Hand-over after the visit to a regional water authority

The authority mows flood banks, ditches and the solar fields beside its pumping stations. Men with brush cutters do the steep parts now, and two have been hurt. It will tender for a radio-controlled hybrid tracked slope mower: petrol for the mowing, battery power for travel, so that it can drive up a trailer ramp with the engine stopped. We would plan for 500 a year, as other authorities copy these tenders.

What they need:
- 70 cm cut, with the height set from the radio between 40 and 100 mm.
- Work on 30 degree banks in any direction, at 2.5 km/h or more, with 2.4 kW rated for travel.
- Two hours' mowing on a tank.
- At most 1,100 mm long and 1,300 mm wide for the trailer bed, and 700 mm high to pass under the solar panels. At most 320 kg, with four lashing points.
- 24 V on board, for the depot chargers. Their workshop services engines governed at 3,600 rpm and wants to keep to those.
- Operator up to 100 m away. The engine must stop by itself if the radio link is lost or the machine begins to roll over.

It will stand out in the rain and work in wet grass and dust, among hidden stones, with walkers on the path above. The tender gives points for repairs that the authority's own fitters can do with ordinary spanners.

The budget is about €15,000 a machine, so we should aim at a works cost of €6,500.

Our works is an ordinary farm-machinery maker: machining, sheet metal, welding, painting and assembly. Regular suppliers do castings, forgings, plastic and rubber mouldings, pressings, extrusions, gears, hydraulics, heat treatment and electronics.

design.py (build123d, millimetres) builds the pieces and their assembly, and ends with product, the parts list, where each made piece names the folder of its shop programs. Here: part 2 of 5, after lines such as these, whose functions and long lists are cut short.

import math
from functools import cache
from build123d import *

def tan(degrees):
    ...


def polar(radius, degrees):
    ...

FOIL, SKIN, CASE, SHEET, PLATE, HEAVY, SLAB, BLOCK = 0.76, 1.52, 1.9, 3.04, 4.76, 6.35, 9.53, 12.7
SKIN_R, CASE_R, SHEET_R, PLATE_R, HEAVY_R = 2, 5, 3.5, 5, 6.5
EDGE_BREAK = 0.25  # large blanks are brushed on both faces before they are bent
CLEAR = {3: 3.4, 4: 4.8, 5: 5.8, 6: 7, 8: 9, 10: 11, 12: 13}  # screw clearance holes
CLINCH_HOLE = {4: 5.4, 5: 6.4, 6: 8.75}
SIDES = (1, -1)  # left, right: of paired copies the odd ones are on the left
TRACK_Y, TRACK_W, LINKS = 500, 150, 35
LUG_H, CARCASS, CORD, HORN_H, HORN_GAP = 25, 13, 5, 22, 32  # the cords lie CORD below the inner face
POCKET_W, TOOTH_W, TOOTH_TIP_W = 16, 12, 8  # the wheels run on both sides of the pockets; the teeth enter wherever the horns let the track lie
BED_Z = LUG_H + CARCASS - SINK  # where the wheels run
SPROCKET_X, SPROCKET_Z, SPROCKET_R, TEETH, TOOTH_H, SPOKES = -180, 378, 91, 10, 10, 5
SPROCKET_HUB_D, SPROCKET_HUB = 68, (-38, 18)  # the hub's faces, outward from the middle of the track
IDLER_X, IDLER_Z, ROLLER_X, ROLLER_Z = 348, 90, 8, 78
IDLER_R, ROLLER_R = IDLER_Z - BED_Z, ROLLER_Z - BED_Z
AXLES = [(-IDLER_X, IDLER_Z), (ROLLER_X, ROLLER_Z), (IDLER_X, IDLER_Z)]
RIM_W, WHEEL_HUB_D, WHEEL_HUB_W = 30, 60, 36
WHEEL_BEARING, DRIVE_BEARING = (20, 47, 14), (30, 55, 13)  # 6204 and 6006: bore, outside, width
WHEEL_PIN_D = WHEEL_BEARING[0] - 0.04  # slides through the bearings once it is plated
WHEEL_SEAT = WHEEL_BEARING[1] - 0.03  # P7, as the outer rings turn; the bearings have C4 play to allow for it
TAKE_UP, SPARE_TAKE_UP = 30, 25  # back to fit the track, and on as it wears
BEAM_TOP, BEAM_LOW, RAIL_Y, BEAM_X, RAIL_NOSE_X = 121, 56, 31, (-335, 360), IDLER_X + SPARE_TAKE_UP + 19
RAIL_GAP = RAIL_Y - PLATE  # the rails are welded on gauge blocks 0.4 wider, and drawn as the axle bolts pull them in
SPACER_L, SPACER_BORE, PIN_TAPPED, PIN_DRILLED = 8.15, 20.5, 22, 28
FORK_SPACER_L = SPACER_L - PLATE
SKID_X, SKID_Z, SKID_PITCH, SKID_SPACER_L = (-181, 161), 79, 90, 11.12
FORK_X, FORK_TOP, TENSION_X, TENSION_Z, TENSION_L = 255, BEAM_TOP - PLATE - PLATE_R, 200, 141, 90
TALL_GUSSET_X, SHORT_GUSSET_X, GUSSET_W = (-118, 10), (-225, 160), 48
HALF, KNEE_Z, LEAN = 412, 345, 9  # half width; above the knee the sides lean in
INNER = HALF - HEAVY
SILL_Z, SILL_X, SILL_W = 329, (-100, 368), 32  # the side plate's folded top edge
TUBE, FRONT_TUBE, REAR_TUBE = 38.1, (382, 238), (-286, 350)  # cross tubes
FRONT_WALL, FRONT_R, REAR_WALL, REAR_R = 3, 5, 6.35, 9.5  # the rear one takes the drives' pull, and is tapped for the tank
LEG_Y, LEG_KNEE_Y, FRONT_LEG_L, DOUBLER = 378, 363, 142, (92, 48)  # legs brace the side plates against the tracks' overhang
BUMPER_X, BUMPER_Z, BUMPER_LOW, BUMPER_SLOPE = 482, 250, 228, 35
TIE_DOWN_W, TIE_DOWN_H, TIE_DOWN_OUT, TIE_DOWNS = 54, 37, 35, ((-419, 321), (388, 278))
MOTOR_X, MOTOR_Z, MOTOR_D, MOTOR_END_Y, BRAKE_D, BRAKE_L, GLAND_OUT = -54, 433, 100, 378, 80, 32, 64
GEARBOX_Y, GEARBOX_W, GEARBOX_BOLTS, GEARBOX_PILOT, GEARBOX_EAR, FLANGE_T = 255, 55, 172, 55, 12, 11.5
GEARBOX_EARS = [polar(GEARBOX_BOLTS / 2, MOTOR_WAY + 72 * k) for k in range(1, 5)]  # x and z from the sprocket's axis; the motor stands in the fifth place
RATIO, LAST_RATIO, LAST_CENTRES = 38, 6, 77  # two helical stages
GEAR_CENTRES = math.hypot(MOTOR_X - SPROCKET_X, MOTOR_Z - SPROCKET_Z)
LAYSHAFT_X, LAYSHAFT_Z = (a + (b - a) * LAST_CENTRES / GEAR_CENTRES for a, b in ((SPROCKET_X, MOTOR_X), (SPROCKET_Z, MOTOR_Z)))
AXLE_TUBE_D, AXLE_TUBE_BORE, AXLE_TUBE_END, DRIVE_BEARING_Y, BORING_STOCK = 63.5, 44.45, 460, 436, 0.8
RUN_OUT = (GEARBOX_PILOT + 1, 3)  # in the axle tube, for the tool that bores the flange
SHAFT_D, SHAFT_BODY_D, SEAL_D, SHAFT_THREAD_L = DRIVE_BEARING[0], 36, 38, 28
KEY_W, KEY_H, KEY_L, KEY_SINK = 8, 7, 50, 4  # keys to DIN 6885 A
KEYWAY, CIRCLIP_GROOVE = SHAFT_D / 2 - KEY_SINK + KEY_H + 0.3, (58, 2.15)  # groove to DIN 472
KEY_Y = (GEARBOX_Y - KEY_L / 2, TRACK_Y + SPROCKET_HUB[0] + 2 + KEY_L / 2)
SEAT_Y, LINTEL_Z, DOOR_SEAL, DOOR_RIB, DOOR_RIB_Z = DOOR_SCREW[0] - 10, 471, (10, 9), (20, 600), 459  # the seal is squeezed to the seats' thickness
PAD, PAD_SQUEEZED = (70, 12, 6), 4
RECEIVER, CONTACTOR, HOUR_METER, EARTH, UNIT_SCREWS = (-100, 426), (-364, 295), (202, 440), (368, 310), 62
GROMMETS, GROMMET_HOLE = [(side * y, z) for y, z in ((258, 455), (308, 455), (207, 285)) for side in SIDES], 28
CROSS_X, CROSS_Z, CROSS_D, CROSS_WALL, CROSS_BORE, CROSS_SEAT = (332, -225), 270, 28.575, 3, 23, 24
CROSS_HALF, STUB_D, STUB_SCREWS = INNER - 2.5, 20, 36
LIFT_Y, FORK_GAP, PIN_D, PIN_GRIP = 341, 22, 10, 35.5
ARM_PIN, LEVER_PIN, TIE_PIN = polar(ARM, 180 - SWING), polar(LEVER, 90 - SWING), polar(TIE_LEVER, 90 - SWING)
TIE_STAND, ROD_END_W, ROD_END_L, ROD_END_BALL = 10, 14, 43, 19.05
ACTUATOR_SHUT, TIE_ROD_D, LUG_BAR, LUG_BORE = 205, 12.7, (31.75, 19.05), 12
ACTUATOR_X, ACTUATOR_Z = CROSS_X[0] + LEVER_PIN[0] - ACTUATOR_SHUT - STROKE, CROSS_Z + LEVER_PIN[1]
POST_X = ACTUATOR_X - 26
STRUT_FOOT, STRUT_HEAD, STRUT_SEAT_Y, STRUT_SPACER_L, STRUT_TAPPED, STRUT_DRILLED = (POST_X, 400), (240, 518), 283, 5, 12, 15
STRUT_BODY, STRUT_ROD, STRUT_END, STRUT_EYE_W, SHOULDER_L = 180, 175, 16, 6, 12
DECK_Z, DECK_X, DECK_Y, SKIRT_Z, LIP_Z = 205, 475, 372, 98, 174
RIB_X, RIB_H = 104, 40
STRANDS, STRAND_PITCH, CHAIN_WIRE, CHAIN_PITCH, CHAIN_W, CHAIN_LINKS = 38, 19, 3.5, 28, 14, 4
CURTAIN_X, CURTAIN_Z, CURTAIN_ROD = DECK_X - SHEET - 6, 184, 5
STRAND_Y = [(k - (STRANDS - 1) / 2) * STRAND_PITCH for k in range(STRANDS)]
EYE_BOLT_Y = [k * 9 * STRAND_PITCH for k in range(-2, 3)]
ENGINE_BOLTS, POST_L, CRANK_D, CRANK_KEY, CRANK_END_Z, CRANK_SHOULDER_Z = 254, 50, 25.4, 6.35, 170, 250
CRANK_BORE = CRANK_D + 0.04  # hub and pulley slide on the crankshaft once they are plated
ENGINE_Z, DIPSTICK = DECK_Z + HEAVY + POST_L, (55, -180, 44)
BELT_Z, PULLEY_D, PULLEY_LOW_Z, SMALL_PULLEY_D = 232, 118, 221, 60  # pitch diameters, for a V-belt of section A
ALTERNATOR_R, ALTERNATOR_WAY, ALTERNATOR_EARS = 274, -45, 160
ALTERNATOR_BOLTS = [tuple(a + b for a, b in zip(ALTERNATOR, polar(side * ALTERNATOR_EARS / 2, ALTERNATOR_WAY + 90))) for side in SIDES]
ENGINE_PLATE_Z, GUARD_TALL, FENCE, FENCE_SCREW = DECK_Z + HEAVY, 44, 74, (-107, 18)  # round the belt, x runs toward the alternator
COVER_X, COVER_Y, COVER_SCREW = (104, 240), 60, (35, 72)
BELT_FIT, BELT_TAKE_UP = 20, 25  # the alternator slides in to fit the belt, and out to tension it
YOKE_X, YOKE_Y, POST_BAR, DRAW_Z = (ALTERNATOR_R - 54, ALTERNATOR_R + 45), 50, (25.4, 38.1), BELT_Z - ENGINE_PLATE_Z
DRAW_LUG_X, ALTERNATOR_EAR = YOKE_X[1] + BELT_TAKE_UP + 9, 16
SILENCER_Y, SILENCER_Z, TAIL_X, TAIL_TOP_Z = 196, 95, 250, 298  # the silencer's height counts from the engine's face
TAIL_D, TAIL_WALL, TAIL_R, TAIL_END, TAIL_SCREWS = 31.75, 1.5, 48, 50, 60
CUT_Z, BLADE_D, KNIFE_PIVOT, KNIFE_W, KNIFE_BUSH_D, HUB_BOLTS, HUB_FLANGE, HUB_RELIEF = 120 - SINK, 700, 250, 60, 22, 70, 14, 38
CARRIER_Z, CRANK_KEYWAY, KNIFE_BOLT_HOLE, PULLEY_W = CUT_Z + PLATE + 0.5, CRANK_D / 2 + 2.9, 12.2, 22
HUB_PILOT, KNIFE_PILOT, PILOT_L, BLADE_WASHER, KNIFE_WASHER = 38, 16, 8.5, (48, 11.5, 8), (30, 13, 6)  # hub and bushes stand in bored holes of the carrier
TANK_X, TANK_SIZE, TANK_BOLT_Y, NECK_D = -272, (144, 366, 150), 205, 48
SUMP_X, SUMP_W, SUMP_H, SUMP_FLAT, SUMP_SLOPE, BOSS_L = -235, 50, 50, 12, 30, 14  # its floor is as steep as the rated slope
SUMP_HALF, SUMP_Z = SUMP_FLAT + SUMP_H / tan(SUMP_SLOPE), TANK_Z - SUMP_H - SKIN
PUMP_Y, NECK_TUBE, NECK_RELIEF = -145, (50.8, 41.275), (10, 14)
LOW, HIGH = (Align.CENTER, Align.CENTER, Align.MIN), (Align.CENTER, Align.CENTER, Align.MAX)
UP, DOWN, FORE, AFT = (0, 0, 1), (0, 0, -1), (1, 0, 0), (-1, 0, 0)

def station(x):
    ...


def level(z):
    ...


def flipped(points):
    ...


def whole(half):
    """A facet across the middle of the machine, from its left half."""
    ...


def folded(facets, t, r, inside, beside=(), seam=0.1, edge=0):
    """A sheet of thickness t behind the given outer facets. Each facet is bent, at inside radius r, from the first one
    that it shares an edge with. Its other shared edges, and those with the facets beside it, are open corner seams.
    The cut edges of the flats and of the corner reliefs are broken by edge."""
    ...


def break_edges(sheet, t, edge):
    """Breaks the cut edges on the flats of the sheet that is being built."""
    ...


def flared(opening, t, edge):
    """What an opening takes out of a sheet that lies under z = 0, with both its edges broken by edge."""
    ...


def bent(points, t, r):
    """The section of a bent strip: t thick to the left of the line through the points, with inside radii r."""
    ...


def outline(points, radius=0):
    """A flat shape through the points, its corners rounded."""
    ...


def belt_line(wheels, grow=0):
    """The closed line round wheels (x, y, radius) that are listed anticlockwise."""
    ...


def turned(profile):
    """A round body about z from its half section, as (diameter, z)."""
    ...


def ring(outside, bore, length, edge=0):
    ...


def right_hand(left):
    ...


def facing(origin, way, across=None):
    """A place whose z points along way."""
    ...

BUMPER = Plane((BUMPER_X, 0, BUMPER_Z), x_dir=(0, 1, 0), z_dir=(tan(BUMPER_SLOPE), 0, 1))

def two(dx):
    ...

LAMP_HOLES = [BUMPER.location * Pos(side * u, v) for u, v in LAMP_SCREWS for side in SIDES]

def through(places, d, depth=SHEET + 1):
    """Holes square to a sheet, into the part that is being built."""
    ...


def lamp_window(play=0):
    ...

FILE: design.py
def rail_holes(axle_d):
    """The seven holes of a rail; the front axle's is a slot."""
    with BuildSketch() as holes:
        with Locations(*AXLES[:2]):
            Circle(axle_d / 2)
        with Locations((IDLER_X + (SPARE_TAKE_UP - TAKE_UP) / 2, IDLER_Z)):
            SlotCenterToCenter(TAKE_UP + SPARE_TAKE_UP, axle_d)
        with Locations(*[(x + side * SKID_PITCH / 2, SKID_Z) for x in SKID_X for side in SIDES]):
            Circle(CLEAR[10] / 2)
    return holes.sketch


@cache
def make_track_beam_left(edge=EDGE_BREAK):
    outer, flat_top = TRACK_Y + RAIL_Y, BEAM_TOP - PLATE - PLATE_R
    windows = ((BEAM_X[0] - 9, -245, 38), (ROLLER_X - 52, ROLLER_X + 52, RIM_W + 2.5), (FORK_X - TAKE_UP - 2, 300, 32), (290, BEAM_X[1] + 9, 38))
    slugs = [Pos((x0 + x1) / 2, TRACK_Y, BEAM_TOP) * flared(RectangleRounded(x1 - x0, width, 2), PLATE, edge) for x0, x1, width in windows]
    with BuildPart() as beam:
        with BuildSketch(Plane.XZ.offset(-outer)):
            add(outline([(-IDLER_X - 27, BEAM_LOW), (RAIL_NOSE_X, BEAM_LOW), (RAIL_NOSE_X, flat_top), (-IDLER_X - 27, flat_top)], 22))
            add(rail_holes(CLEAR[12]), mode=Mode.SUBTRACT)
        extrude(amount=PLATE)
        break_edges(beam, PLATE, edge)
        with BuildSketch(station(BEAM_X[0])):
            add(bent([(outer, flat_top - 2), (outer, BEAM_TOP), (HALF, BEAM_TOP)], PLATE, PLATE_R))
        extrude(amount=BEAM_X[1] - BEAM_X[0])
        add(slugs, mode=Mode.SUBTRACT)  # the wheels and the fork's tongue stand up through the top
    return beam.part


def make_track_beam_right(edge=EDGE_BREAK):
    return right_hand(make_track_beam_left(edge))


def make_inner_rail(edge=EDGE_BREAK):
    """Welded under the beam, inboard of the wheels"""
    with BuildPart() as rail:
        with BuildSketch(Plane.XZ):
            add(outline([(-IDLER_X - 24, BEAM_LOW), (RAIL_NOSE_X, BEAM_LOW), (RAIL_NOSE_X, BEAM_TOP - PLATE), (-IDLER_X - 24, BEAM_TOP - PLATE)], 12))
            add(rail_holes(WHEEL_BEARING[0] + 0.4), mode=Mode.SUBTRACT)
        extrude(amount=PLATE / 2, both=True)
        break_edges(rail, PLATE, edge)
    return rail.part


def gusset(height):
    with BuildPart() as web:
        with BuildSketch():
            add(outline([(7, 0), (GUSSET_W, 0), (GUSSET_W, height / 4), (14, height), (0, height), (0, 7)]))
        extrude(amount=PLATE / 2, both=True)
    return web.part


def make_tall_gusset():
    return gusset(180)


def make_short_gusset():
    return gusset(112)


def cross_tube(wall, radius):
    with BuildPart() as tube:
        with BuildSketch(Plane.XZ):
            RectangleRounded(TUBE, TUBE, radius)
            RectangleRounded(TUBE - 2 * wall, TUBE - 2 * wall, radius - wall, mode=Mode.SUBTRACT)
        extrude(amount=INNER, both=True)
    return tube.part


def make_front_tube():
    with BuildPart() as tube:
        add(cross_tube(FRONT_WALL, FRONT_R))
        through([Pos(0, 0, -TUBE / 2)], 5)  # vent and drain
    return tube.part


def make_rear_tube():
    with BuildPart() as tube:
        add(cross_tube(REAR_WALL, REAR_R))
        through([Pos(0, side * TANK_BOLT_Y, TUBE / 2) for side in SIDES], 6, REAR_WALL + 1)
        through([facing((TUBE / 2, PUMP_Y, 0), FORE) * hole for hole in two(UNIT_SCREWS)], 4, REAR_WALL + 1)
        through([Pos(0, 0, -TUBE / 2)], 5, REAR_WALL + 1)  # vent and drain
    return tube.part


def make_rear_leg():
    """From the track beam's level up to the rear tube, outboard of the deck and its cranks"""
    foot, top = BEAM_TOP - PLATE, REAR_TUBE[1] - TUBE / 2
    with BuildPart() as leg:
        with BuildSketch(Plane.YZ):
            add(outline([(INNER, foot), (INNER, top), (LEG_KNEE_Y, top), (LEG_KNEE_Y, DECK_Z + 45), (LEG_Y, DECK_Z + 17), (LEG_Y, foot)]))
        extrude(amount=SLAB / 2, both=True)
    return leg.part


def make_front_leg():
    """Slants up from the track beam's level to the front tube's corner"""
    with BuildPart() as leg:
        Box(FRONT_LEG_L, INNER - LEG_Y, SLAB, align=(Align.MAX, Align.CENTER, Align.CENTER))
    return leg.part


def make_bumper(edge=EDGE_BREAK):
    slope = whole([BUMPER.from_local_coords(p) for p in ((INNER, 0), (INNER, 127), (385, 127), (355, 110), (300, 96))])
    lip = whole([(BUMPER_X, INNER, BUMPER_Z), (BUMPER_X, INNER, BUMPER_LOW)])
    with BuildPart() as bumper:
        add(folded([slope, lip], SHEET, SHEET_R, (0, 0, 0), edge=edge))
        with BuildSketch(BUMPER):
            add(lamp_window())
            mirror(about=Plane.YZ)
        extrude(amount=-SHEET, mode=Mode.SUBTRACT)
        through(LAMP_HOLES, CLEAR[4])
    return bumper.part


def make_tie_down():
    half = TIE_DOWN_W / 2
    with BuildPart() as loop:
        with BuildSketch(Plane.XZ):
            add(bent([(half, 0), (half, TIE_DOWN_OUT), (-half, TIE_DOWN_OUT), (-half, 0)], PLATE, PLATE_R))
        extrude(amount=TIE_DOWN_H / 2, both=True)
        with Locations((0, TIE_DOWN_H / 2, TIE_DOWN_OUT)):
            Cylinder(9, 2 * PLATE + 1, mode=Mode.SUBTRACT)  # a seat for the strap's hook
    return loop.part


# ---------------------------------------------------------------- track drive and wheels (z points outward)

def make_axle_tube(stock=0):
    """Welded through the side plate; its mouth holds the drive shaft's bearing, circlip and seal, and is bored once its flange is welded on"""
    start, (_, seat, width), (run_out, deep) = GEARBOX_Y + FLANGE_T, DRIVE_BEARING, RUN_OUT
    clip = DRIVE_BEARING_Y + width
    with BuildPart() as tube:
        add(turned([(AXLE_TUBE_BORE, start + deep), (run_out, start + deep), (run_out, start), (AXLE_TUBE_D, start), (AXLE_TUBE_D, AXLE_TUBE_END - 1), (AXLE_TUBE_D - 2, AXLE_TUBE_END), (seat + 1.6, AXLE_TUBE_END),
                    (seat - stock, AXLE_TUBE_END - 0.8 - stock / 2), (seat - stock, DRIVE_BEARING_Y), (AXLE_TUBE_BORE, DRIVE_BEARING_Y)]))
        with Locations((0, 0, clip + 0.05)):
            Cylinder(CIRCLIP_GROOVE[0] / 2, CIRCLIP_GROOVE[1], align=LOW, mode=Mode.SUBTRACT)
    return tube.part


def gearbox_flange_blank(bore=GEARBOX_PILOT - BORING_STOCK, thick=BLOCK):
    """Its spare thickness lies on the gearbox's side."""
    tube, notch = Vector(REAR_TUBE[0] - SPROCKET_X, REAR_TUBE[1] - SPROCKET_Z), TUBE + 0.3
    with BuildPart() as blank:
        with BuildSketch(Plane.XZ.offset(-FLANGE_T / 2)):
            add(Face(belt_line([(0, 0, 61), (tube.X + 6, tube.Y, TUBE / 2 + 12)])))
            for ear in GEARBOX_EARS:
                add(Face(belt_line([(0, 0, 30), (*ear, 12)])))
            with Locations(tube):
                Rectangle(notch, notch, mode=Mode.SUBTRACT)
            with Locations(tube - Vector(TUBE / 2 + 8, 0)):
                Rectangle(TUBE, 2 * TUBE, mode=Mode.SUBTRACT)
            Circle(bore / 2, mode=Mode.SUBTRACT)
        extrude(amount=thick)
    return blank.part


def make_gearbox_flange():
    """On the axle tube's inner end; its forked arm is welded to the rear tube, and takes the track's pull and the drive's torque.
    It is welded to the axle tube, and faced, bored and tapped in line with the bearing's seat before the two go into the frame"""
    with BuildPart() as flange:
        add(gearbox_flange_blank(GEARBOX_PILOT, FLANGE_T))
        through([facing((x, 0, z), (0, 1, 0)) for x, z in GEARBOX_EARS], 8, FLANGE_T)
    return flange.part


def make_drive_shaft():
    start, nut, fit = GEARBOX_Y - GEARBOX_W, TRACK_Y + SPROCKET_HUB[1] - 1, SHAFT_D - 0.02
    end = nut + SHAFT_THREAD_L
    with BuildPart() as shaft:
        add(turned([(0, start), (fit - 2, start), (fit, start + 1), (fit, GEARBOX_Y + 8), (SHAFT_BODY_D, GEARBOX_Y + 11), (SHAFT_BODY_D, DRIVE_BEARING_Y), (fit, DRIVE_BEARING_Y),
                    (fit, nut - 1), (fit - 2, nut), (13, nut), (13, nut + 4), (16, nut + 4), (16, end - 1.5), (13, end), (0, end)]))
        with BuildSketch(Plane.YZ.offset(SHAFT_D / 2 - KEY_SINK)):
            with Locations(*[(0, y) for y in KEY_Y]):
                SlotOverall(KEY_L, KEY_W, rotation=90)
        extrude(amount=KEY_H, mode=Mode.SUBTRACT)
    return shaft.part


def make_seal_sleeve():
    """Between bearing and sprocket; the seal's lip runs on it"""
    return ring(SEAL_D, SHAFT_D + 0.1, TRACK_Y + SPROCKET_HUB[0] - DRIVE_BEARING_Y - DRIVE_BEARING[2], 0.5)


def sprocket_casting(stock=0):
    """Parted on its middle plane, with 2 degrees of draft; stock is left on the hub's faces."""
    (low, high), draft, web, rim, rim_in = (SPROCKET_HUB[0] - stock, SPROCKET_HUB[1] + stock), tan(2), 6, RIM_W / 2, SPROCKET_R - 13

    def half(face, way):
        return [(SPROCKET_HUB_D / 2 - abs(face) * draft, face), (SPROCKET_HUB_D / 2 - web * draft, way * web), (rim_in, way * web),
                (rim_in + (rim - web) * draft, way * rim), (SPROCKET_R - rim * draft, way * rim)]

    with BuildSketch() as windows:
        Circle(rim_in - 3.5)
        Circle(SPROCKET_HUB_D / 2 + 3.5, mode=Mode.SUBTRACT)
        with PolarLocations(0, SPOKES):
            add(outline([(25, -15), (rim_in + 3, -9), (rim_in + 3, 9), (25, 15)]), mode=Mode.SUBTRACT)
        fillet(windows.vertices(), 4)
    with BuildPart() as casting:
        with BuildSketch(Plane.XZ) as section:
            add(outline([(0, low), *half(low, -1), (SPROCKET_R, 0), *half(high, 1)[::-1], (0, high)]))
            fillet([corner for corner in section.vertices() if abs(abs(corner.Y) - web) < 0.01], 3)
        revolve(axis=Axis.Z)
        extrude(windows.sketch, amount=web + 1, both=True, taper=-2, mode=Mode.SUBTRACT)
        tooth = extrude(outline([(SPROCKET_R - 6, -13), (SPROCKET_R + TOOTH_H, -6), (SPROCKET_R + TOOTH_H, 6), (SPROCKET_R - 6, 13)], 2), amount=TOOTH_W / 2, both=True, taper=2, mode=Mode.PRIVATE)
        with PolarLocations(0, TEETH):
            add(tooth)
        fillet(casting.edges(Select.NEW), 2)
        with BuildSketch(Plane.XZ):  # the teeth's sides lead into the pockets
            root, tip = SPROCKET_R + 3, SPROCKET_R + TOOTH_H + 0.5
            for side in SIDES:
                add(outline([(root, side * (TOOTH_W / 2 + 0.1)), (tip, side * TOOTH_TIP_W / 2), (tip, side * (TOOTH_W / 2 + 0.1))]))
        revolve(axis=Axis.Z, mode=Mode.SUBTRACT)
    return casting.part


def make_sprocket():
    with BuildPart() as sprocket:
        add(sprocket_casting())
        through([Pos()], SHAFT_D, 45)
        with Locations((KEYWAY, 0, 0)):
            Box(10, KEY_W, 90, align=(Align.MAX, Align.CENTER, Align.CENTER), mode=Mode.SUBTRACT)
    return sprocket.part


def wheel(radius):
    """Runs between the track's horns on two pressed-in bearings, which a shoulder keeps apart."""
    seat, hub, rim, shoulder = WHEEL_SEAT, WHEEL_HUB_W / 2, RIM_W / 2, SPACER_L / 2 - 0.05
    half = [(41, shoulder), (seat, shoulder), (seat, hub - 0.8), (seat + 1.6, hub), (WHEEL_HUB_D - 3, hub), (WHEEL_HUB_D, hub - 1.5), (WHEEL_HUB_D, rim), (2 * radius - 2, rim), (2 * radius, rim - 1)]
    with BuildPart() as part:
        add(turned(half + [(d, -z) for d, z in half[::-1]]))
    return part.part


def make_idler():
    return wheel(IDLER_R)


def make_roller():
    return wheel(ROLLER_R)


def make_wheel_pin():
    """Goes in from the inner rail; tapped M12 for the outer bolt and M6 for the grease nipple"""
    d, head, end = WHEEL_PIN_D, -RAIL_Y - 6, RAIL_GAP - 0.6
    with BuildPart() as pin:
        add(turned([(6, head), (26, head), (28, head + 1), (28, -RAIL_Y), (d, -RAIL_Y), (d, end - 1), (d - 2, end), (12, end), (12, end - PIN_TAPPED), (10.2, end - PIN_TAPPED),
                    (10.2, end - PIN_DRILLED), (5, end - PIN_DRILLED - 2.6 * tan(31)), (5, head + 9), (6, head + 9)]))
        with Locations(facing((0, 0, -1), FORE)):
            Cylinder(3 / 2, d, align=LOW, mode=Mode.SUBTRACT)  # grease way
    return pin.part


def make_wheel_spacer():
    return ring(25.4, SPACER_BORE, SPACER_L)


def make_grease_spacer():
    """Lets the grease out of the pin, into the open sides of both bearings"""
    with BuildPart() as spacer:
        add(make_wheel_spacer())
        through([facing((0, 0, SPACER_L / 2), FORE)], 3, 15)
    return spacer.part


def make_fork_spacer():
    return ring(25.4, SPACER_BORE, FORK_SPACER_L)


def make_skid():
    """Two of these, as wide together as a wheel, keep the track's horns in line and off the rails"""
    low = BED_Z + 3 - SKID_Z
    with BuildPart() as skid:
        with BuildSketch(Plane.XZ):
            add(outline([(-56, low), (56, low), (72, low + 14), (61, -16), (61, 16), (-61, 16), (-61, -16), (-72, low + 14)], 6))
            with Locations(*two(SKID_PITCH)):
                Circle(CLEAR[10] / 2, mode=Mode.SUBTRACT)
        extrude(amount=SLAB / 2, both=True)
    return skid.part


def make_skid_spacer():
    return ring(17.462, 10.5, SKID_SPACER_L)


def make_fork_leg():
    back, top = FORK_X + SLAB - IDLER_X, FORK_TOP - IDLER_Z
    with BuildPart() as leg:
        with BuildSketch():
            add(outline([(back, -16), (-30, -20), (20, -20), (20, top), (back, top)], 2))
            Circle(WHEEL_BEARING[0] / 2 + 0.2, mode=Mode.SUBTRACT)
        extrude(amount=PLATE / 2, both=True)
    return leg.part


def make_fork_back():
    """Its tongue stands up through the beam to meet the tension screw; its shoulders bear on the beam's underside, so that it can't tip."""
    half, top, corner = RAIL_GAP - 0.2, BEAM_TOP - PLATE - 0.4, 4
    side = [(half, IDLER_Z - 18), (half, top - corner), (half - corner, top), (14.5, top), (14.5, TENSION_Z + 12)]
    with BuildPart() as back:
        with BuildSketch(Plane.YZ):
            add(outline(side + [(-y, z) for y, z in side[::-1]], 1))
        extrude(amount=SLAB)
    return back.part


def make_tension_lug():
    with BuildPart() as lug:
        with BuildSketch(Plane.YZ):
            add(outline([(-40, BEAM_TOP), (21, BEAM_TOP), (21, TENSION_Z + 8), (12, TENSION_Z + 17), (-40, TENSION_Z + 17)]))
            with Locations((0, TENSION_Z)):
                Circle(10 / 2, mode=Mode.SUBTRACT)
        extrude(amount=BLOCK / 2, both=True)
    return lug.part

# ---------------------------------------------------------------- deck lift

def make_cross_shaft():
    """A tube whose reamed ends take flanged bushes."""
    with BuildPart() as shaft:
        add(ring(CROSS_D, CROSS_D - 2 * CROSS_WALL, 2 * CROSS_HALF).moved(Pos(0, 0, -CROSS_HALF)))
        through([Pos(0, 0, side * CROSS_HALF) for side in SIDES], CROSS_BORE, CROSS_SEAT)
    return shaft.part


def crank_plate(lever):
    """The deck hangs on the arm; the lever takes the tie rod and, if it is long, the actuator."""
    with BuildPart() as plate:
        with BuildSketch(Plane.XZ):
            for end in (ARM_PIN, lever):
                add(Face(belt_line([(0, 0, 24), (*end, 14)])))
            Circle(CROSS_D / 2 + 0.15, mode=Mode.SUBTRACT)
            with Locations(*{ARM_PIN, lever, TIE_PIN}):
                Circle(PIN_D / 2 + 0.15, mode=Mode.SUBTRACT)
        extrude(amount=HEAVY / 2, both=True)
    return plate.part


def make_front_crank():
    return crank_plate(LEVER_PIN)


def make_rear_crank():
    return crank_plate(TIE_PIN)


def make_stub_pin():
    """A cross shaft turns on two of these; the round cap shows on the side plate."""
    with BuildPart() as pin:
        add(turned([(0, -28), (STUB_D - 2.05, -28), (STUB_D - 0.05, -27), (STUB_D - 0.05, 0), (50, 0), (50, 4), (48, 5), (0, 5)]))
        through(two(STUB_SCREWS), 6.6, 6)
    return pin.part


def make_pivot_pin():
    d = PIN_D - 0.03
    with BuildPart() as pin:
        add(turned([(0, -3), (14, -3), (15, -2.5), (15, 0), (d, 0), (d, PIN_GRIP + 3.5), (d - 1.6, PIN_GRIP + 4.3), (0, PIN_GRIP + 4.3)]))
        with BuildSketch(level(PIN_GRIP)):  # groove for a DIN 6799 clip
            Circle(d)
            Circle(8 / 2, mode=Mode.SUBTRACT)
        extrude(amount=1.1, mode=Mode.SUBTRACT)
    return pin.part


TIE_ROD_L, TIE_THREAD_L = CROSS_X[0] - CROSS_X[1] - 2 * ROD_END_L + 2 * 15, 27
TIE_STUD_L, TIE_STUD_THREAD_L = TIE_STAND + ROD_END_W + 14, 16


def make_tie_rod():
    """Threaded M10 at both ends."""
    half = TIE_ROD_L / 2
    end = [(TIE_ROD_D, half - TIE_THREAD_L - 6), (10, half - TIE_THREAD_L - 4), (10, half - 1), (8, half), (0, half)]
    return turned([(d, -z) for d, z in end[::-1]] + end)


def make_tie_stud():
    """Welded into a crank; a nut clamps the rod end's ball against its collar."""
    return turned([(0, -HEAVY), (PIN_D, -HEAVY), (PIN_D, 0), (18, 0), (18, TIE_STAND - 2), (14, TIE_STAND), (PIN_D, TIE_STAND), (PIN_D, TIE_STUD_L - 1), (PIN_D - 2, TIE_STUD_L), (0, TIE_STUD_L)])


def make_actuator_post():
    """Its horn is tapped for the gas spring's foot."""
    under, sill, inboard, z = SILL_Z - HEAVY - HEAVY_R - 1, HALF - SILL_W - 2, LIFT_Y - 25, STRUT_FOOT[1]
    with BuildPart() as post:
        with BuildSketch(Plane.YZ):
            add(outline([(INNER, 250), (INNER, under), (sill, under), (sill, z + 12), (STRUT_SEAT_Y, z + 12), (STRUT_SEAT_Y, z - 12), (inboard, z - 28), (inboard, 320), (372, 250)], 2))
        extrude(amount=BLOCK / 2, both=True)
        with Locations(facing((0, STRUT_SEAT_Y, z), (0, 1, 0))):
            add(turned([(0, 0), (5, 0), (5, STRUT_TAPPED), (4.2, STRUT_TAPPED), (4.2, STRUT_DRILLED), (0, STRUT_DRILLED + 2.1 * tan(31))]), mode=Mode.SUBTRACT)
    return post.part


def make_actuator_ear():
    with BuildPart() as ear:
        with BuildSketch(Plane.XZ):
            Circle(12.5)
            with Locations((POST_X + BLOCK / 2 - ACTUATOR_X + 1, 0)):
                Rectangle(2, 32)
            make_hull()
            Circle(PIN_D / 2 + 0.15, mode=Mode.SUBTRACT)
        extrude(amount=HEAVY / 2, both=True)
    return ear.part


def make_deck_lug():
    """Flat bar; the origin is the middle of its bushed eye."""
    with BuildPart() as lug:
        with Locations((0, 0, 14)):
            Box(*LUG_BAR, CROSS_Z + ARM_PIN[1] - DECK_Z + 14, align=HIGH)
        through([Rot(90, 0, 0)], LUG_BORE, 20)
    return lug.part


# ---------------------------------------------------------------- deck, cutter and tank

ENGINE_POSTS = [polar(ENGINE_BOLTS / 2, 90 * k) for k in range(4)]
BELT_RUN = Rot(0, 0, ALTERNATOR_WAY)
COVERS = [Pos(sum(COVER_X) / 2, 0) * Rot(0, 0, turn) for turn in (0, 180)]
FENCE_HOLES = [Pos(FENCE_SCREW[0], side * FENCE_SCREW[1]) for side in SIDES]
COVER_HOLES = [Pos(side * COVER_SCREW[0], COVER_SCREW[1]) for side in SIDES]
GUARD_HOLES = [BELT_RUN * hole for hole in FENCE_HOLES + [at * hole for at in COVERS for hole in COVER_HOLES]]
TAIL = Pos(TAIL_X, SILENCER_Y, DECK_Z - SHEET)
TAIL_HOLES = [Pos(0, side * TAIL_SCREWS / 2) for side in SIDES]


def engine_openings():
    """For the engine's bolts, and the slots in which the alternator is drawn back to tension the belt."""
    with BuildSketch() as openings:
        with Locations(*ENGINE_POSTS):
            Circle(11.5 / 2)
        with Locations(*ALTERNATOR_BOLTS), Locations(polar((BELT_TAKE_UP - BELT_FIT) / 2, ALTERNATOR_WAY)):
            RectangleRounded(BELT_FIT + BELT_TAKE_UP + 11.5, 11.5, 1.5, rotation=ALTERNATOR_WAY)
    return openings.sketch


def make_deck(edge=EDGE_BREAK):
    x, y, z = DECK_X, DECK_Y, DECK_Z
    skirt = [(x, y, z), (x, y, SKIRT_Z), (-x, y, SKIRT_Z), (-x, y, z)]
    lips = [whole([(end, y, z), (end, y, LIP_Z)]) for end in (x, -x)]
    belt_hole = Pos(0, 0, z) * flared(Circle(31), SHEET, edge)  # with the blade hub off, a belt passes round the crankshaft's end here
    with BuildPart() as deck:
        add(folded([whole([(x, y, z), (-x, y, z)]), skirt, flipped(skirt), *lips], SHEET, SHEET_R, (0, 0, CUT_Z)))
        with BuildSketch(Plane.XZ):  # the skirts' rounded toes
            with Locations((0, SKIRT_Z + 25)):
                Rectangle(2 * x + 20, 52)
            with Locations((0, SKIRT_Z + 100)):
                RectangleRounded(2 * x, 200, 50, mode=Mode.SUBTRACT)
        extrude(amount=y + 1, both=True, mode=Mode.SUBTRACT)
        with BuildSketch(Plane.YZ):  # a slot for each strand's top link
            with Locations(*[(strand, LIP_Z) for strand in STRAND_Y]):
                Rectangle(CHAIN_WIRE + 1.5, 2 * (CURTAIN_Z + 8 - LIP_Z))
        extrude(amount=x + 1, both=True, mode=Mode.SUBTRACT)
        with BuildSketch(level(z)):
            add(engine_openings())
        extrude(amount=-SHEET, mode=Mode.SUBTRACT)
        break_edges(deck, SHEET, edge)
        add(belt_hole, mode=Mode.SUBTRACT)
        through([facing((end, bolt, CURTAIN_Z), FORE) for end in (x, -x) for bolt in EYE_BOLT_Y], 5.4)
        through([TAIL], TAIL_D + 8)
        through([TAIL * hole for hole in TAIL_HOLES], CLINCH_HOLE[6])
    return deck.part


def make_deck_rib(edge=EDGE_BREAK):
    """Two of these carry the engine plate out to the skirts, above the knives' nuts"""
    half, corner = DECK_Y - SHEET, SHEET_R + 3
    side = [(half - corner, 0), (half, -corner), (half, -RIB_H)]
    with BuildPart() as rib:
        with BuildSketch(Plane.YZ):
            add(outline(side + [(-y, z) for y, z in side[::-1]]))
        extrude(amount=PLATE / 2, both=True)
        break_edges(rib, PLATE, edge)
    return rib.part


def make_tail_pipe():
    """Slips over the silencer's outlet, and leads the exhaust through the deck into the knives' draught; z = 0 is the deck's underside"""
    top, low = TAIL_TOP_Z - DECK_Z + SHEET, -SHEET - TAIL_R
    with BuildPart() as pipe:
        with BuildLine(Plane.XZ) as path:
            FilletPolyline((0, top), (0, low), (TAIL_R + TAIL_END, low), radius=TAIL_R)
        with BuildSketch(level(top)):
            Circle(TAIL_D / 2)
            Circle(TAIL_D / 2 - TAIL_WALL, mode=Mode.SUBTRACT)
        sweep(path=path.line)
    return pipe.part


def make_tail_flange():
    with BuildPart() as flange:
        with BuildSketch():
            for hole in TAIL_HOLES:
                add(Face(belt_line([(0, 0, TAIL_D / 2 + 10), (0, hole.position.Y, 10)])))
            Circle(TAIL_D / 2 + 0.15, mode=Mode.SUBTRACT)
            with Locations(*TAIL_HOLES):
                Circle(CLEAR[6] / 2, mode=Mode.SUBTRACT)
        extrude(amount=-SHEET)
    return flange.part


def make_engine_plate():
    """Stiffens the deck under the engine and the alternator"""
    with BuildPart() as plate:
        with BuildSketch():
            Circle(ENGINE_BOLTS / 2 + 24)
            with Locations(BELT_RUN):
                RectangleRounded(DRAW_LUG_X + SLAB + 9, ALTERNATOR_EARS + 40, 40, align=(Align.MIN, Align.CENTER))
            Circle(FENCE - 8, mode=Mode.SUBTRACT)
            add(engine_openings(), mode=Mode.SUBTRACT)
        extrude(amount=HEAVY)
        through(GUARD_HOLES, 4, HEAVY + 1)
    return plate.part


def make_pulley_fence():
    """Closes the gap under the engine; it draws out backward between two posts"""
    top, corners = GUARD_TALL + SKIN, [(-FENCE, FENCE / 2), (-FENCE / 2, FENCE), (COVER_X[0] - 1, FENCE)]
    back = whole([(*corners[0], top), (*corners[0], SKIN)])
    walls = [[(*a, top), (*b, top), (*b, SKIN), (*a, SKIN)] for a, b in zip(corners, corners[1:])]
    foot = whole([(x, FENCE_SCREW[1] + 12, SKIN) for x in (-FENCE, FENCE_SCREW[0] - 10)])
    with BuildPart() as fence:
        add(folded([back, foot, *walls, *map(flipped, walls)], SKIN, SKIN_R, (0, 0, -50)))
        through(FENCE_HOLES, CLEAR[4])
    return fence.part


def make_belt_cover():
    """Two of these meet over the belt; each draws out sideways, with engine and alternator in place"""
    with BuildPart() as cover:
        with BuildSketch(Plane.YZ):
            add(bent([(0.5, GUARD_TALL), (COVER_Y, GUARD_TALL), (COVER_Y, 0), (COVER_SCREW[1] + 10, 0)], SKIN, SKIN_R))
        extrude(amount=(COVER_X[1] - COVER_X[0]) / 2, both=True)
        through(COVER_HOLES, CLEAR[4])
    return cover.part


def make_alternator_fence():
    """Closes the gap under the alternator and slides with it, its legs inside the belt covers; the draw bolt stands in its square hole"""
    half = [(x, YOKE_Y) for x in YOKE_X]
    with BuildPart() as fence:
        with BuildSketch(level(1)):
            add(bent(half + [(x, -y) for x, y in half[::-1]], PLATE, PLATE_R))
        extrude(amount=GUARD_TALL - 2)
        with BuildSketch(station(YOKE_X[1])), Locations((0, DRAW_Z)):
            RectangleRounded(10.8, 10.8, 0.8)
        extrude(amount=PLATE, mode=Mode.SUBTRACT)
    return fence.part


def make_alternator_post():
    """Flat bar, welded to a leg of the fence; the origin is the foot of its hole"""
    with BuildPart() as post:
        with Locations((0, YOKE_Y + PLATE - ALTERNATOR_EARS / 2, 0)):
            Box(*POST_BAR, POST_L, align=(Align.CENTER, Align.MIN, Align.MIN))
        through([Pos()], CLEAR[10], POST_L + 1)
    return post.part


def make_draw_lug():
    """A nut behind it draws the alternator back"""
    with BuildPart() as lug:
        with BuildSketch(Plane.YZ):
            add(outline([(-25, 0), (25, 0), (12, DRAW_Z + 15), (-12, DRAW_Z + 15)]))
            with Locations((0, DRAW_Z)):
                Circle(CLEAR[12] / 2, mode=Mode.SUBTRACT)
        extrude(amount=SLAB)
    return lug.part


def make_engine_post():
    """Lifts the engine clear of the belt"""
    return ring(25.4, CLEAR[10], POST_L)


def make_curtain_rod():
    with BuildPart() as rod:
        Cylinder(CURTAIN_ROD / 2, 2 * (DECK_Y - SHEET - 2))
    return rod.part


def crank_keyway():
    """Cuts the keyway for the crankshaft's square key."""
    with Locations((CRANK_KEYWAY, 0, 0)):
        Box(8, CRANK_KEY, 600, align=(Align.MAX, Align.CENTER, Align.CENTER), mode=Mode.SUBTRACT)


def v_groove(pitch_d):
    """The rim of a pulley for section A, 34 degrees, about the belt's plane."""
    top, floor = pitch_d + 6.6, pitch_d - 17.4
    wide, narrow = 5.5 + 3.3 * tan(17), 5.5 - 8.7 * tan(17)
    return [(top, -PULLEY_W / 2), (top, -wide), (floor, -narrow), (floor, narrow), (top, wide), (top, PULLEY_W / 2)]


def make_engine_pulley():
    top, half = CRANK_SHOULDER_Z - BELT_Z, PULLEY_W / 2
    with BuildPart() as pulley:
        add(turned([(CRANK_D + 1, -half), *v_groove(PULLEY_D), (48, half), (48, top), (CRANK_D + 1, top), (CRANK_BORE, top - 0.5), (CRANK_BORE, 0.5 - half)]))
        crank_keyway()
    return pulley.part


def make_blade_hub():
    length, pilot = PULLEY_LOW_Z - CARRIER_Z - SLAB, HUB_PILOT - 0.06
    with BuildPart() as hub:
        add(turned([(CRANK_D + 1.6, -PILOT_L), (pilot - 1.6, -PILOT_L), (pilot, 0.8 - PILOT_L), (pilot, 0),
                    (92, 0), (94, 1), (94, HUB_FLANGE), (52, HUB_FLANGE), (46, HUB_FLANGE + 3), (46, length - 1), (44, length), (CRANK_D + 1, length), (CRANK_BORE, length - 0.5),
                    (CRANK_BORE, HUB_RELIEF + 1), (CRANK_D + 1.6, HUB_RELIEF)]))
        crank_keyway()
        through([Rot(0, 0, 90) * hole for hole in two(HUB_BOLTS)], 10, HUB_FLANGE + 1)
    return hub.part


def make_blade_washer():
    """Spans the hub's pilot, and clamps carrier, hub and pulley against the crankshaft's shoulder"""
    return ring(*BLADE_WASHER, 0.5)


def make_carrier(stock=0, edge=EDGE_BREAK):
    """stock is left in the three holes that are bored"""
    with BuildPart() as carrier:
        with BuildSketch():
            for side in SIDES:
                add(Face(belt_line([(0, 0, 55), (side * KNIFE_PIVOT, 0, 30)])))
            Circle((HUB_PILOT - stock) / 2, mode=Mode.SUBTRACT)
            with Locations(*two(2 * KNIFE_PIVOT)):
                Circle((KNIFE_PILOT - stock) / 2, mode=Mode.SUBTRACT)
            with GridLocations(0, HUB_BOLTS, 1, 2):
                Circle(10.5 / 2, mode=Mode.SUBTRACT)
        extrude(amount=SLAB)
        break_edges(carrier, SLAB, edge)
    return carrier.part


KNIFE_TIP, KNIFE_EDGE_X, KNIFE_BEVEL, KNIFE_LAND = math.sqrt((BLADE_D / 2) ** 2 - (KNIFE_W / 2) ** 2) - KNIFE_PIVOT, 24, 25, 0.3


def knife_blank():
    half = [(-22, 19), (KNIFE_EDGE_X - 12, 19), (KNIFE_EDGE_X, KNIFE_W / 2), (KNIFE_TIP, KNIFE_W / 2)]
    with BuildPart() as blank:
        with BuildSketch():
            add(outline(half + [(x, -y) for x, y in half[::-1]], 2))
            Circle(KNIFE_BUSH_D / 2 + 0.25, mode=Mode.SUBTRACT)
        extrude(amount=PLATE)
    return blank.part


def make_knife():
    """Bevelled along both edges, so that it can be swapped when blunt"""
    run = (PLATE - KNIFE_LAND) / tan(KNIFE_BEVEL)
    with BuildPart() as knife:
        add(knife_blank())
        with BuildSketch(Plane.YZ):
            for side in SIDES:
                add(outline([(side * KNIFE_W / 2, KNIFE_LAND), (side * KNIFE_W / 2, PLATE), (side * (KNIFE_W / 2 - run), PLATE)]))
        extrude(amount=KNIFE_TIP + 1, mode=Mode.SUBTRACT)
    return knife.part


def make_knife_bush():
    """The knife swings on it and rests on its collar; its pilot takes the knife's pull off the bolt"""
    seat, pilot = CARRIER_Z - CUT_Z, KNIFE_PILOT - 0.08
    with BuildPart() as bush:
        add(turned([(KNIFE_BOLT_HOLE, -4), (33, -4), (34, -3.5), (34, 0), (KNIFE_BUSH_D, 0), (KNIFE_BUSH_D, seat),
                    (pilot, seat), (pilot, seat + PILOT_L - 0.5), (pilot - 1, seat + PILOT_L), (KNIFE_BOLT_HOLE, seat + PILOT_L)]))
    return bush.part


def tank_half():
    """Two of these channels meet at a seam round the tank's waist"""
    half, high = TANK_SIZE[0] / 2, TANK_SIZE[2] / 2
    with BuildPart() as channel:
        with BuildSketch(Plane.XZ):
            add(bent([(-half, high), (-half, 0), (half, 0), (half, high)], SKIN, SKIN_R))
        extrude(amount=TANK_SIZE[1] / 2, both=True)
    return channel.part


def make_tank_bottom():
    with BuildPart() as bottom:
        add(tank_half())
        with BuildSketch(), Locations((SUMP_X - TANK_X, 0)):
            RectangleRounded(SUMP_W - 2, 2 * (SUMP_HALF - 2), 2)
        extrude(amount=SKIN, mode=Mode.SUBTRACT)
    return bottom.part


def make_tank_top():
    with BuildPart() as top:
        add(tank_half())
        through([Pos()], NECK_D - 5)
    return top.part


def make_sump():
    """A vee under the middle of the tank, which keeps the outlet under petrol across a slope either way"""
    half = [(SUMP_HALF + 12, 0), (SUMP_HALF, 0), (SUMP_FLAT, -SUMP_H)]
    with BuildPart() as sump:
        with BuildSketch(Plane.YZ):
            add(bent(half + [(-y, z) for y, z in half[::-1]], SKIN, SKIN_R))
        extrude(amount=SUMP_W / 2, both=True)
        through([Pos(0, 0, -SUMP_H)], 11)
    return sump.part


def make_sump_end():
    half = [(SUMP_HALF + 4, 0), (SUMP_HALF + 4, -2), (SUMP_FLAT + 2, -SUMP_H - 2)]
    with BuildPart() as end:
        with BuildSketch(Plane.YZ):
            add(outline(half + [(-y, z) for y, z in half[::-1]]))
        extrude(amount=SKIN / 2, both=True)
    return end.part


def make_tank_end():
    with BuildPart() as end:
        with BuildSketch(Plane.XZ):
            RectangleRounded(TANK_SIZE[0], TANK_SIZE[2], SKIN + SKIN_R)
        extrude(amount=SKIN / 2, both=True)
    return end.part


def make_tank_foot():
    with BuildPart() as foot:
        with BuildSketch():
            RectangleRounded(36, 2 * TANK_BOLT_Y + 24, 5)
            with GridLocations(0, 2 * TANK_BOLT_Y, 1, 2):
                Circle(7.5 / 2, mode=Mode.SUBTRACT)
        extrude(amount=PLATE)
    return foot.part


def make_filler_neck():
    """Threaded M48 x 2 for the cap."""
    (outside, bore), (low, high) = NECK_TUBE, NECK_RELIEF
    with BuildPart() as neck:
        add(turned([(bore, 0), (outside, 0), (outside, low), (NECK_D - 3, low), (NECK_D - 3, high), (NECK_D, high), (NECK_D, 26.5), (NECK_D - 3, 28), (bore, 28)]))
    return neck.part


def make_outlet_boss():
    return ring(19.05, 10, BOSS_L)


# ---------------------------------------------------------------- standard parts

ACROSS_FLATS = {4: 7, 5: 8, 6: 10, 8: 13, 10: 16, 11.11: 16, 12: 18, 16: 24}


def hexagon(flats, height):
    corner = flats / math.cos(math.radians(30))
    with BuildPart() as prism:
        with BuildSketch():
            RegularPolygon(flats / 2, 6, major_radius=False)
        extrude(amount=height)
        add(turned([(0, 0), (corner + 1, 0), (corner + 1, height - 0.08 * flats), (flats - 0.4, height), (0, height)]), mode=Mode.INTERSECT)
    return prism.part


def hex_bolt(d, length):
    with BuildPart() as bolt:
        add(hexagon(ACROSS_FLATS[d], {6: 4, 8: 5.3, 10: 6.4, 11.11: 7, 12: 7.5}[d]))
        Cylinder(d / 2, length, align=HIGH)
    return bolt.part


def button_screw(d, length):
    head, high, key = {3: (5.7, 1.65, 2), 4: (7.6, 2.2, 2.5), 5: (9.5, 2.75, 3), 6: (10.5, 3.3, 4)}[d]
    with BuildPart() as screw:
        with BuildSketch(Plane.XZ):
            with BuildLine():
                Polyline((0.25 * head, high), (0, high), (0, -length), (d / 2, -length), (d / 2, 0), (head / 2, 0), (head / 2, 0.15 * high))
                RadiusArc((head / 2, 0.15 * high), (0.25 * head, high), -0.6 * head)
            make_face()
        revolve(axis=Axis.Z)
        with BuildSketch(level(high)):
            RegularPolygon(key / 2, 6, major_radius=False)
        extrude(amount=-0.6 * high, mode=Mode.SUBTRACT)
    return screw.part


def nut(d, locking=True):
    high, collar = {4: (3.2, 1.8), 5: (4.7, 1.5), 10: (8.4, 3), 12: (10.8, 3.6), 16: (14.8, 4.8)}[d]
    with BuildPart() as part:
        add(hexagon(ACROSS_FLATS[d], high))
        if locking:
            with Locations((0, 0, high)):
                Cone(0.47 * ACROSS_FLATS[d], 0.4 * ACROSS_FLATS[d], collar, align=LOW)
        through([Pos()], d, 30)
    return part.part


def clinch_nut(d):
    body, high = {4: (7.9, 2), 5: (8.7, 2), 6: (11, 4)}[d]
    return turned([(d, -0.9), (CLINCH_HOLE[d], -0.9), (CLINCH_HOLE[d], 0), (body, 0), (body, high), (d, high)])


def make_alternator_bolt():
    """Its square neck keeps it from turning, so that one spanner does."""
    with BuildPart() as bolt:
        with Locations((0, 0, -12)):
            Sphere(17)
        split(bisect_by=Plane.XY, keep=Keep.TOP)
        Box(10, 10, 6, align=HIGH)
        Cylinder(10 / 2, 100, align=HIGH)
    return bolt.part


def make_rivet():
    """As set, through the rating plate and the door; its mandrel is left out"""
    back = -FOIL - CASE
    return turned([(2, 1.3), (4, 1.1), (6.3, 0.45), (6.3, 0), (3, 0), (3, back), (4.3, back), (4.3, back - 1.5), (3.2, back - 3), (2, back - 3)])


def bearing_inner(bore, outside, width):
    return ring(bore + 8.6, bore, width)


def bearing_outer(bore, outside, width):
    return ring(outside, bore + 8.8, width, 0.3)


def parallel_key(width, high, length):
    """Lies along z, its seat on x = 0."""
    with BuildPart() as key:
        with BuildSketch(Plane.YZ):
            SlotOverall(length, width, rotation=90)
        extrude(amount=high)
    return key.part


def make_circlip():
    with BuildPart() as clip:
        add(ring(CIRCLIP_GROOVE[0], 49, 2))
        with Locations((27, 0, 0)):
            Box(12, 8, 6, mode=Mode.SUBTRACT)
    return clip.part


def make_e_clip():
    with BuildPart() as clip:
        add(ring(16, 8, 1))
        with Locations((6, 0, 0)):
            Box(12, 6.5, 4, mode=Mode.SUBTRACT)
    return clip.part


def make_grease_nipple():
    with BuildPart() as nipple:
        add(hexagon(7, 3))
        add(turned([(0, -5.5), (6, -5.5), (6, 0), (4.5, 0), (4.5, 6), (6.5, 8), (4, 10.5), (0, 10.5)]))
    return nipple.part


def make_shaft_bush():
    return turned([(STUB_D, -20), (CROSS_BORE, -20), (CROSS_BORE, 0), (30, 0), (30, 1.5), (STUB_D, 1.5)])


def make_rod_end():
    """The eye lies along z, the tapped shank along +x."""
    with BuildPart() as end:
        Cylinder(14, 10.5)
        with Locations(facing((10, 0, 0), FORE)):
            add(turned([(0, 0), (10, 0), (15, 8), (15, ROD_END_L - 16), (17, ROD_END_L - 16), (17, ROD_END_L - 10), (10, ROD_END_L - 10), (10, ROD_END_L - 30), (0, ROD_END_L - 30)]))
        Sphere(ROD_END_BALL / 2 + 0.05, mode=Mode.SUBTRACT)
    return end.part


def make_rod_end_ball():
    with BuildPart() as ball:
        Sphere(ROD_END_BALL / 2)
        Box(30, 30, ROD_END_W, mode=Mode.INTERSECT)
        through([Pos()], PIN_D, ROD_END_W)
    return ball.part


def make_eye_bolt():
    """The eye lies along y, the shank along +z."""
    with BuildPart() as bolt:
        Cylinder(6, 6, rotation=(90, 0, 0))
        Cylinder(5 / 2, 20, align=LOW)
        through([Rot(90, 0, 0)], CURTAIN_ROD + 0.1, 4)
    return bolt.part


def make_chain_strand():
    """Hangs on a rod that lies along y through the origin."""
    with BuildSketch(Plane.XZ) as oval:
        SlotOverall(CHAIN_PITCH + CHAIN_WIRE - 0.2, CHAIN_W - CHAIN_WIRE, rotation=90)
    path = oval.sketch.wire()
    with BuildPart() as link:
        with BuildSketch(Plane(path @ 0, x_dir=(0, 1, 0), z_dir=path % 0)):
            RegularPolygon(CHAIN_WIRE / 2, 8, major_radius=False, rotation=22.5)
        sweep(path=path)
    with BuildPart() as strand:
        with Locations(*[Pos(0, 0, CURTAIN_ROD / 2 + 0.12 - CHAIN_PITCH * (k + 0.5)) * Rot(0, 0, 90 * k) for k in range(CHAIN_LINKS)]):
            add(link.part)
    return strand.part


def make_grommet():
    """Its tapered nose is pushed through the hole, until the lip springs out behind it."""
    low, high = PLATE / 2 - 2.5, PLATE / 2 + 2.5
    return turned([(19, low - 3), (34, low - 3), (34, low), (GROMMET_HOLE, low), (GROMMET_HOLE, high), (30.5, high), (30.5, high + 1), (26, high + 5), (19, high + 5)])


def make_battery_pad():
    with BuildPart() as pad:
        Box(*PAD, align=HIGH)
    return pad.part


def make_door_seal():
    """Drawn at its free thickness, as far into the door as into the lintel"""
    with BuildPart() as seal:
        Box(2 * (SEAT_Y - 0.5), *DOOR_SEAL, align=LOW)
    return seal.part


def make_vent_filter():
    with BuildPart() as mat:
        Box(98, 112, 6, align=HIGH)
    return mat.part


def make_strut_screw():
    with BuildPart() as screw:
        add(turned([(0, -9.5), (4, -9.5), (5, -9), (5, -2.4), (3.9, -2.4), (3.9, 0), (5.98, 0), (5.98, SHOULDER_L), (10, SHOULDER_L), (10, SHOULDER_L + 4.5), (0, SHOULDER_L + 4.5)]))
        with BuildSketch(level(SHOULDER_L + 4.5)):
            RegularPolygon(3 / 2, 6, major_radius=False)
        extrude(amount=-2.4, mode=Mode.SUBTRACT)
    return screw.part


# ---------------------------------------------------------------- bought units

TRACK_WHEELS = [(-IDLER_X, IDLER_Z, IDLER_R), (IDLER_X, IDLER_Z, IDLER_R), (SPROCKET_X, SPROCKET_Z, SPROCKET_R)]
TREAD = [(-27, 74.5), (-3, 74.5), (-2, 58), (4, 47), (24, 46), (24, 22), (12, 22), (12, 10.5), (-12, 10.5), (-12, 27), (-19, 43), (-27, 56)]


def make_track():
    """Endless rubber track with ribbed lugs outside, two rows of horns inside, and pockets for the sprocket's teeth."""
    line, upright, tread = belt_line(TRACK_WHEELS, CORD), Plane.XZ.location, CARCASS - CORD
    with BuildPart() as link:
        with BuildSketch(level(tread - 6)):
            add(outline(TREAD))
        extrude(amount=LUG_H + 6, taper=8)
        with Locations((0, 43, tread + LUG_H)), GridLocations(0, 10, 1, 5):
            Box(60, 2.5, 3, mode=Mode.SUBTRACT)
        with BuildSketch(level(3 - CORD)), Locations((0, HORN_GAP / 2 + 4.5)):
            Rectangle(32, 9)
        with BuildSketch(level(-CORD - HORN_H)), Locations((0, HORN_GAP / 2 + 5.25)):
            Rectangle(13, 3.5)
        loft()
        mirror(about=Plane.XZ)
    tooth = line.param_at_point(Vector(SPROCKET_X, SPROCKET_Z) + Vector(polar(SPROCKET_R + CORD, 3 * 360 / TEETH)))
    spots = [line.location_at((tooth + k / (2 * LINKS)) % 1) for k in range(2 * LINKS)]
    spots = [upright * Plane(at.position, x_dir=-at.z_axis.direction, z_dir=at.z_axis.direction.cross(Vector(UP))).location for at in spots]
    with BuildPart() as track:
        for width, grow in ((TRACK_W, CARCASS), (20, CARCASS + 2)):
            with BuildSketch(Plane.XZ):
                add(Face(belt_line(TRACK_WHEELS, grow), [belt_line(TRACK_WHEELS)]))
            extrude(amount=width / 2, both=True)
        with Locations(*spots[1::2]):
            add(link.part)
        with Locations(*[at * Pos(0, 0, TOOTH_H + 0.5 - CORD) for at in spots[::2]]):
            Box(26, POCKET_W, 2 * TOOTH_H, align=HIGH, mode=Mode.SUBTRACT)
    return track.part


def from_sprocket(x, z, side):
    """An axis seen from the sprocket's, in a place whose z points outward."""
    return x - SPROCKET_X, -side * (z - SPROCKET_Z)


def pitch_diameters(centres, ratio):
    """Pinion and wheel, drawn without their teeth."""
    return [2 * centres * share / (1 + ratio) - 0.2 for share in (1, ratio)]


FIRST_STAGE, LAST_STAGE = pitch_diameters(GEAR_CENTRES - LAST_CENTRES, RATIO / LAST_RATIO), pitch_diameters(LAST_CENTRES, LAST_RATIO)


def gearbox(side):
    """Flat helical reducer with its output on z and its flange on z = 0"""
    motor_axis, layshaft = from_sprocket(MOTOR_X, MOTOR_Z, side), from_sprocket(LAYSHAFT_X, LAYSHAFT_Z, side)
    ears = [(x, -side * z) for x, z in GEARBOX_EARS]
    with BuildPart() as case:
        with BuildSketch():
            add(Face(belt_line([(0, 0, 74), (*motor_axis, 56)])))
        extrude(amount=-GEARBOX_W)
        fillet(case.edges().group_by(Axis.Z)[0], 8)
        with BuildSketch():
            for ear in ears:
                add(Face(belt_line([(0, 0, 30), (*ear, 12)])))
        extrude(amount=-GEARBOX_EAR)
        with BuildSketch(level(-21)):
            add(Face(belt_line([(0, 0, 69), (*motor_axis, 51)])))
        extrude(amount=-30, mode=Mode.SUBTRACT)
        through([Pos(*ear) for ear in ears], CLEAR[8], GEARBOX_EAR)
        Cylinder(GEARBOX_PILOT / 2 - 0.01, 4, align=LOW)
        through([Pos()], 45.2, GEARBOX_W + 1)
        through([Pos(*layshaft, -32)], 15.2, 21.2)
        through([Pos(*motor_axis)], 24.2, 22)
    return case.part


def make_gearbox_left():
    return gearbox(1)


def make_gearbox_right():
    return gearbox(-1)


def make_gearbox_output():
    with BuildPart() as sleeve:
        add(turned([(SHAFT_D, -GEARBOX_W), (45, -GEARBOX_W), (45, -50.9), (49, -50.9), (49, -37), (LAST_STAGE[1], -37), (LAST_STAGE[1], -23),
                    (49, -23), (49, -21.1), (45, -21.1), (45, 4), (SHAFT_D, 4)]))
        with Locations((KEYWAY, 0, 0)):
            Box(10, KEY_W, 200, align=(Align.MAX, Align.CENTER, Align.CENTER), mode=Mode.SUBTRACT)
    return sleeve.part


def make_gearbox_layshaft():
    return turned([(0, -53), (15, -53), (15, -49), (FIRST_STAGE[1], -49), (FIRST_STAGE[1], -39), (LAST_STAGE[0], -39), (LAST_STAGE[0], -21.2), (15, -21.2), (15, -11), (0, -11)])


def make_gearbox_pinion():
    return turned([(0, -50), (FIRST_STAGE[0], -50), (FIRST_STAGE[0], -20), (24, -20), (24, 0), (0, 0)])


def make_motor_stator():
    length = MOTOR_END_Y - GEARBOX_Y
    with BuildPart() as stator:
        add(turned([(15.2, 0), (MOTOR_D + 8, 0), (MOTOR_D + 8, 10), (MOTOR_D, 10), (MOTOR_D, length - 4), (MOTOR_D - 8, length), (15.2, length), (15.2, length - 14), (59, length - 14), (59, 14), (15.2, 14)]))
        with Locations((0, 0, length / 2)), PolarLocations(MOTOR_D / 2, 18):
            Box(6, 7, length - 44, mode=Mode.SUBTRACT)  # cooling ribs
        with Locations(facing((-40, 0, 35), AFT)):
            Cylinder(13, GLAND_OUT - 40, align=LOW)  # cable gland
    return stator.part


def make_motor_rotor():
    length = MOTOR_END_Y - GEARBOX_Y
    return turned([(0, 0), (15, 0), (15, 18), (58, 18), (58, length - 18), (15, length - 18), (15, length + BRAKE_L - 6), (0, length + BRAKE_L - 6)])


def make_motor_brake():
    return turned([(15.2, 0), (BRAKE_D, 0), (BRAKE_D, 6), (BRAKE_D - 10, 6), (BRAKE_D - 10, 10), (BRAKE_D, 10), (BRAKE_D, BRAKE_L - 2), (BRAKE_D - 4, BRAKE_L), (15.2, BRAKE_L)])


def make_actuator_housing():
    """The rear eye lies along y through the origin, the rod along +z, the motor at +x."""
    top = ACTUATOR_SHUT - 19
    with BuildPart() as housing:
        with BuildSketch(level(14)), Locations((19, 0)):
            SlotCenterToCenter(38, 44)
        extrude(amount=30)
        Cylinder(10, 20, rotation=(90, 0, 0))
        Box(20, 20, 14, align=LOW)
        add(turned([(0, 44), (33, 44), (33, top - 14), (36, top - 14), (36, top), (0, top)]))
        with Locations((38, 0, 44)):
            add(turned([(0, 0), (38, 0), (38, 72), (32, 75), (0, 75)]))
        through([Rot(90, 0, 0)], PIN_D + 0.2, 11)
        with Locations((0, 0, 42)):
            Cylinder(20.2 / 2, top, align=LOW, mode=Mode.SUBTRACT)
    return housing.part


def make_actuator_rod():
    with BuildPart() as rod:
        add(turned([(0, 42), (20, 42), (20, ACTUATOR_SHUT + 9), (16, ACTUATOR_SHUT + 11), (0, ACTUATOR_SHUT + 11)]))
        through([Pos(0, 0, ACTUATOR_SHUT) * Rot(90, 0, 0)], PIN_D + 0.2, 11)
    return rod.part

def make_engine_block():
    """Sump, crankcase and finned cylinder; the mounting face is z = 0"""
    with BuildPart() as block:
        add(turned([(0, 0), (284, 0), (284, 24), (250, 34), (250, 80), (262, 80), (262, 92), (240, 92), (225, 175), (0, 175)]))
        with Locations((175, 0, 105)):
            Box(150, 96, 96)
            with GridLocations(13, 0, 9, 1):
                Box(5, 136, 132)
        with BuildSketch(station(250)), Locations((0, 105)):
            RectangleRounded(110, 104, 20)
        extrude(amount=40, taper=8)  # rocker cover
        with Locations((222, -82, 128)):
            Box(44, 72, 50)  # carburettor with automatic choke and throttle servo
        with Locations((DIPSTICK[0], DIPSTICK[1] - 12, DIPSTICK[2])):
            Box(24, 90, 20, align=(Align.CENTER, Align.MIN, Align.MAX))
        through([Pos()], 35.2, 200)
        through([Pos(*post) for post in ENGINE_POSTS], 10, 24)
    return block.part


def make_engine_cowling():
    """Blower housing, air cleaner and starter motor"""
    with BuildPart() as cowling:
        with BuildSketch(level(175)):
            add(Face(belt_line([(0, 0, 162), (190, 0, 80)])))
        extrude(amount=62)
        add(turned([(0, 237), (324, 237), (310, 272), (236, 290), (0, 290)]))
        with BuildSketch(level(156)), Locations((205, -135)):
            RectangleRounded(130, 100, 22)
        extrude(amount=84, taper=3)
        with Locations((-78, -132, 175)):
            Cylinder(20, 110, align=HIGH)
        with Locations((0, 0, 175)):
            Cylinder(110, 100, align=LOW, mode=Mode.SUBTRACT)
        through([Pos(0, 0, 280)], 190, 20)
    return cowling.part


def make_engine_silencer():
    """Its outlet points down, and a pierced heat shield stands off its top and outer side"""
    axis = facing((112, SILENCER_Y, SILENCER_Z), FORE)
    with BuildPart(mode=Mode.PRIVATE) as shield:
        add(turned([(100, 20), (120, 20), (120, 150), (100, 150), (100, 149), (118, 149), (118, 21), (100, 21)]))
        split(bisect_by=Plane((0, 0, 0), z_dir=(*polar(1, 50), 0)))
        through([Rot(0, 0, turn) * facing((60, 0, z), FORE) for turn in range(-20, 140, 20) for z in range(37, 150, 24)], 10, 3)
    with BuildPart() as silencer:
        with Locations(axis):
            add(turned([(0, 0), (90, 0), (104, 7), (104, 163), (90, 170), (0, 170)]))
            add(shield.part)
        with Locations(facing((214, 68, SILENCER_Z), (0, 1, 0))):
            add(turned([(0, 0), (60, 0), (60, 6), (32, 6), (32, 84), (0, 84)]))
        with Locations((TAIL_X, SILENCER_Y, TAIL_TOP_Z - 16 - ENGINE_Z)):
            Cylinder(25 / 2, 30, align=LOW)
            Cylinder(22 / 2, 30, align=LOW, mode=Mode.SUBTRACT)
    return silencer.part


def make_engine_dipstick():
    return turned([(0, 0), (22, 0), (22, 215), (42, 215), (42, 240), (0, 240)])


CRANK_KEY_Z, CRANK_KEY_L = 208, 66
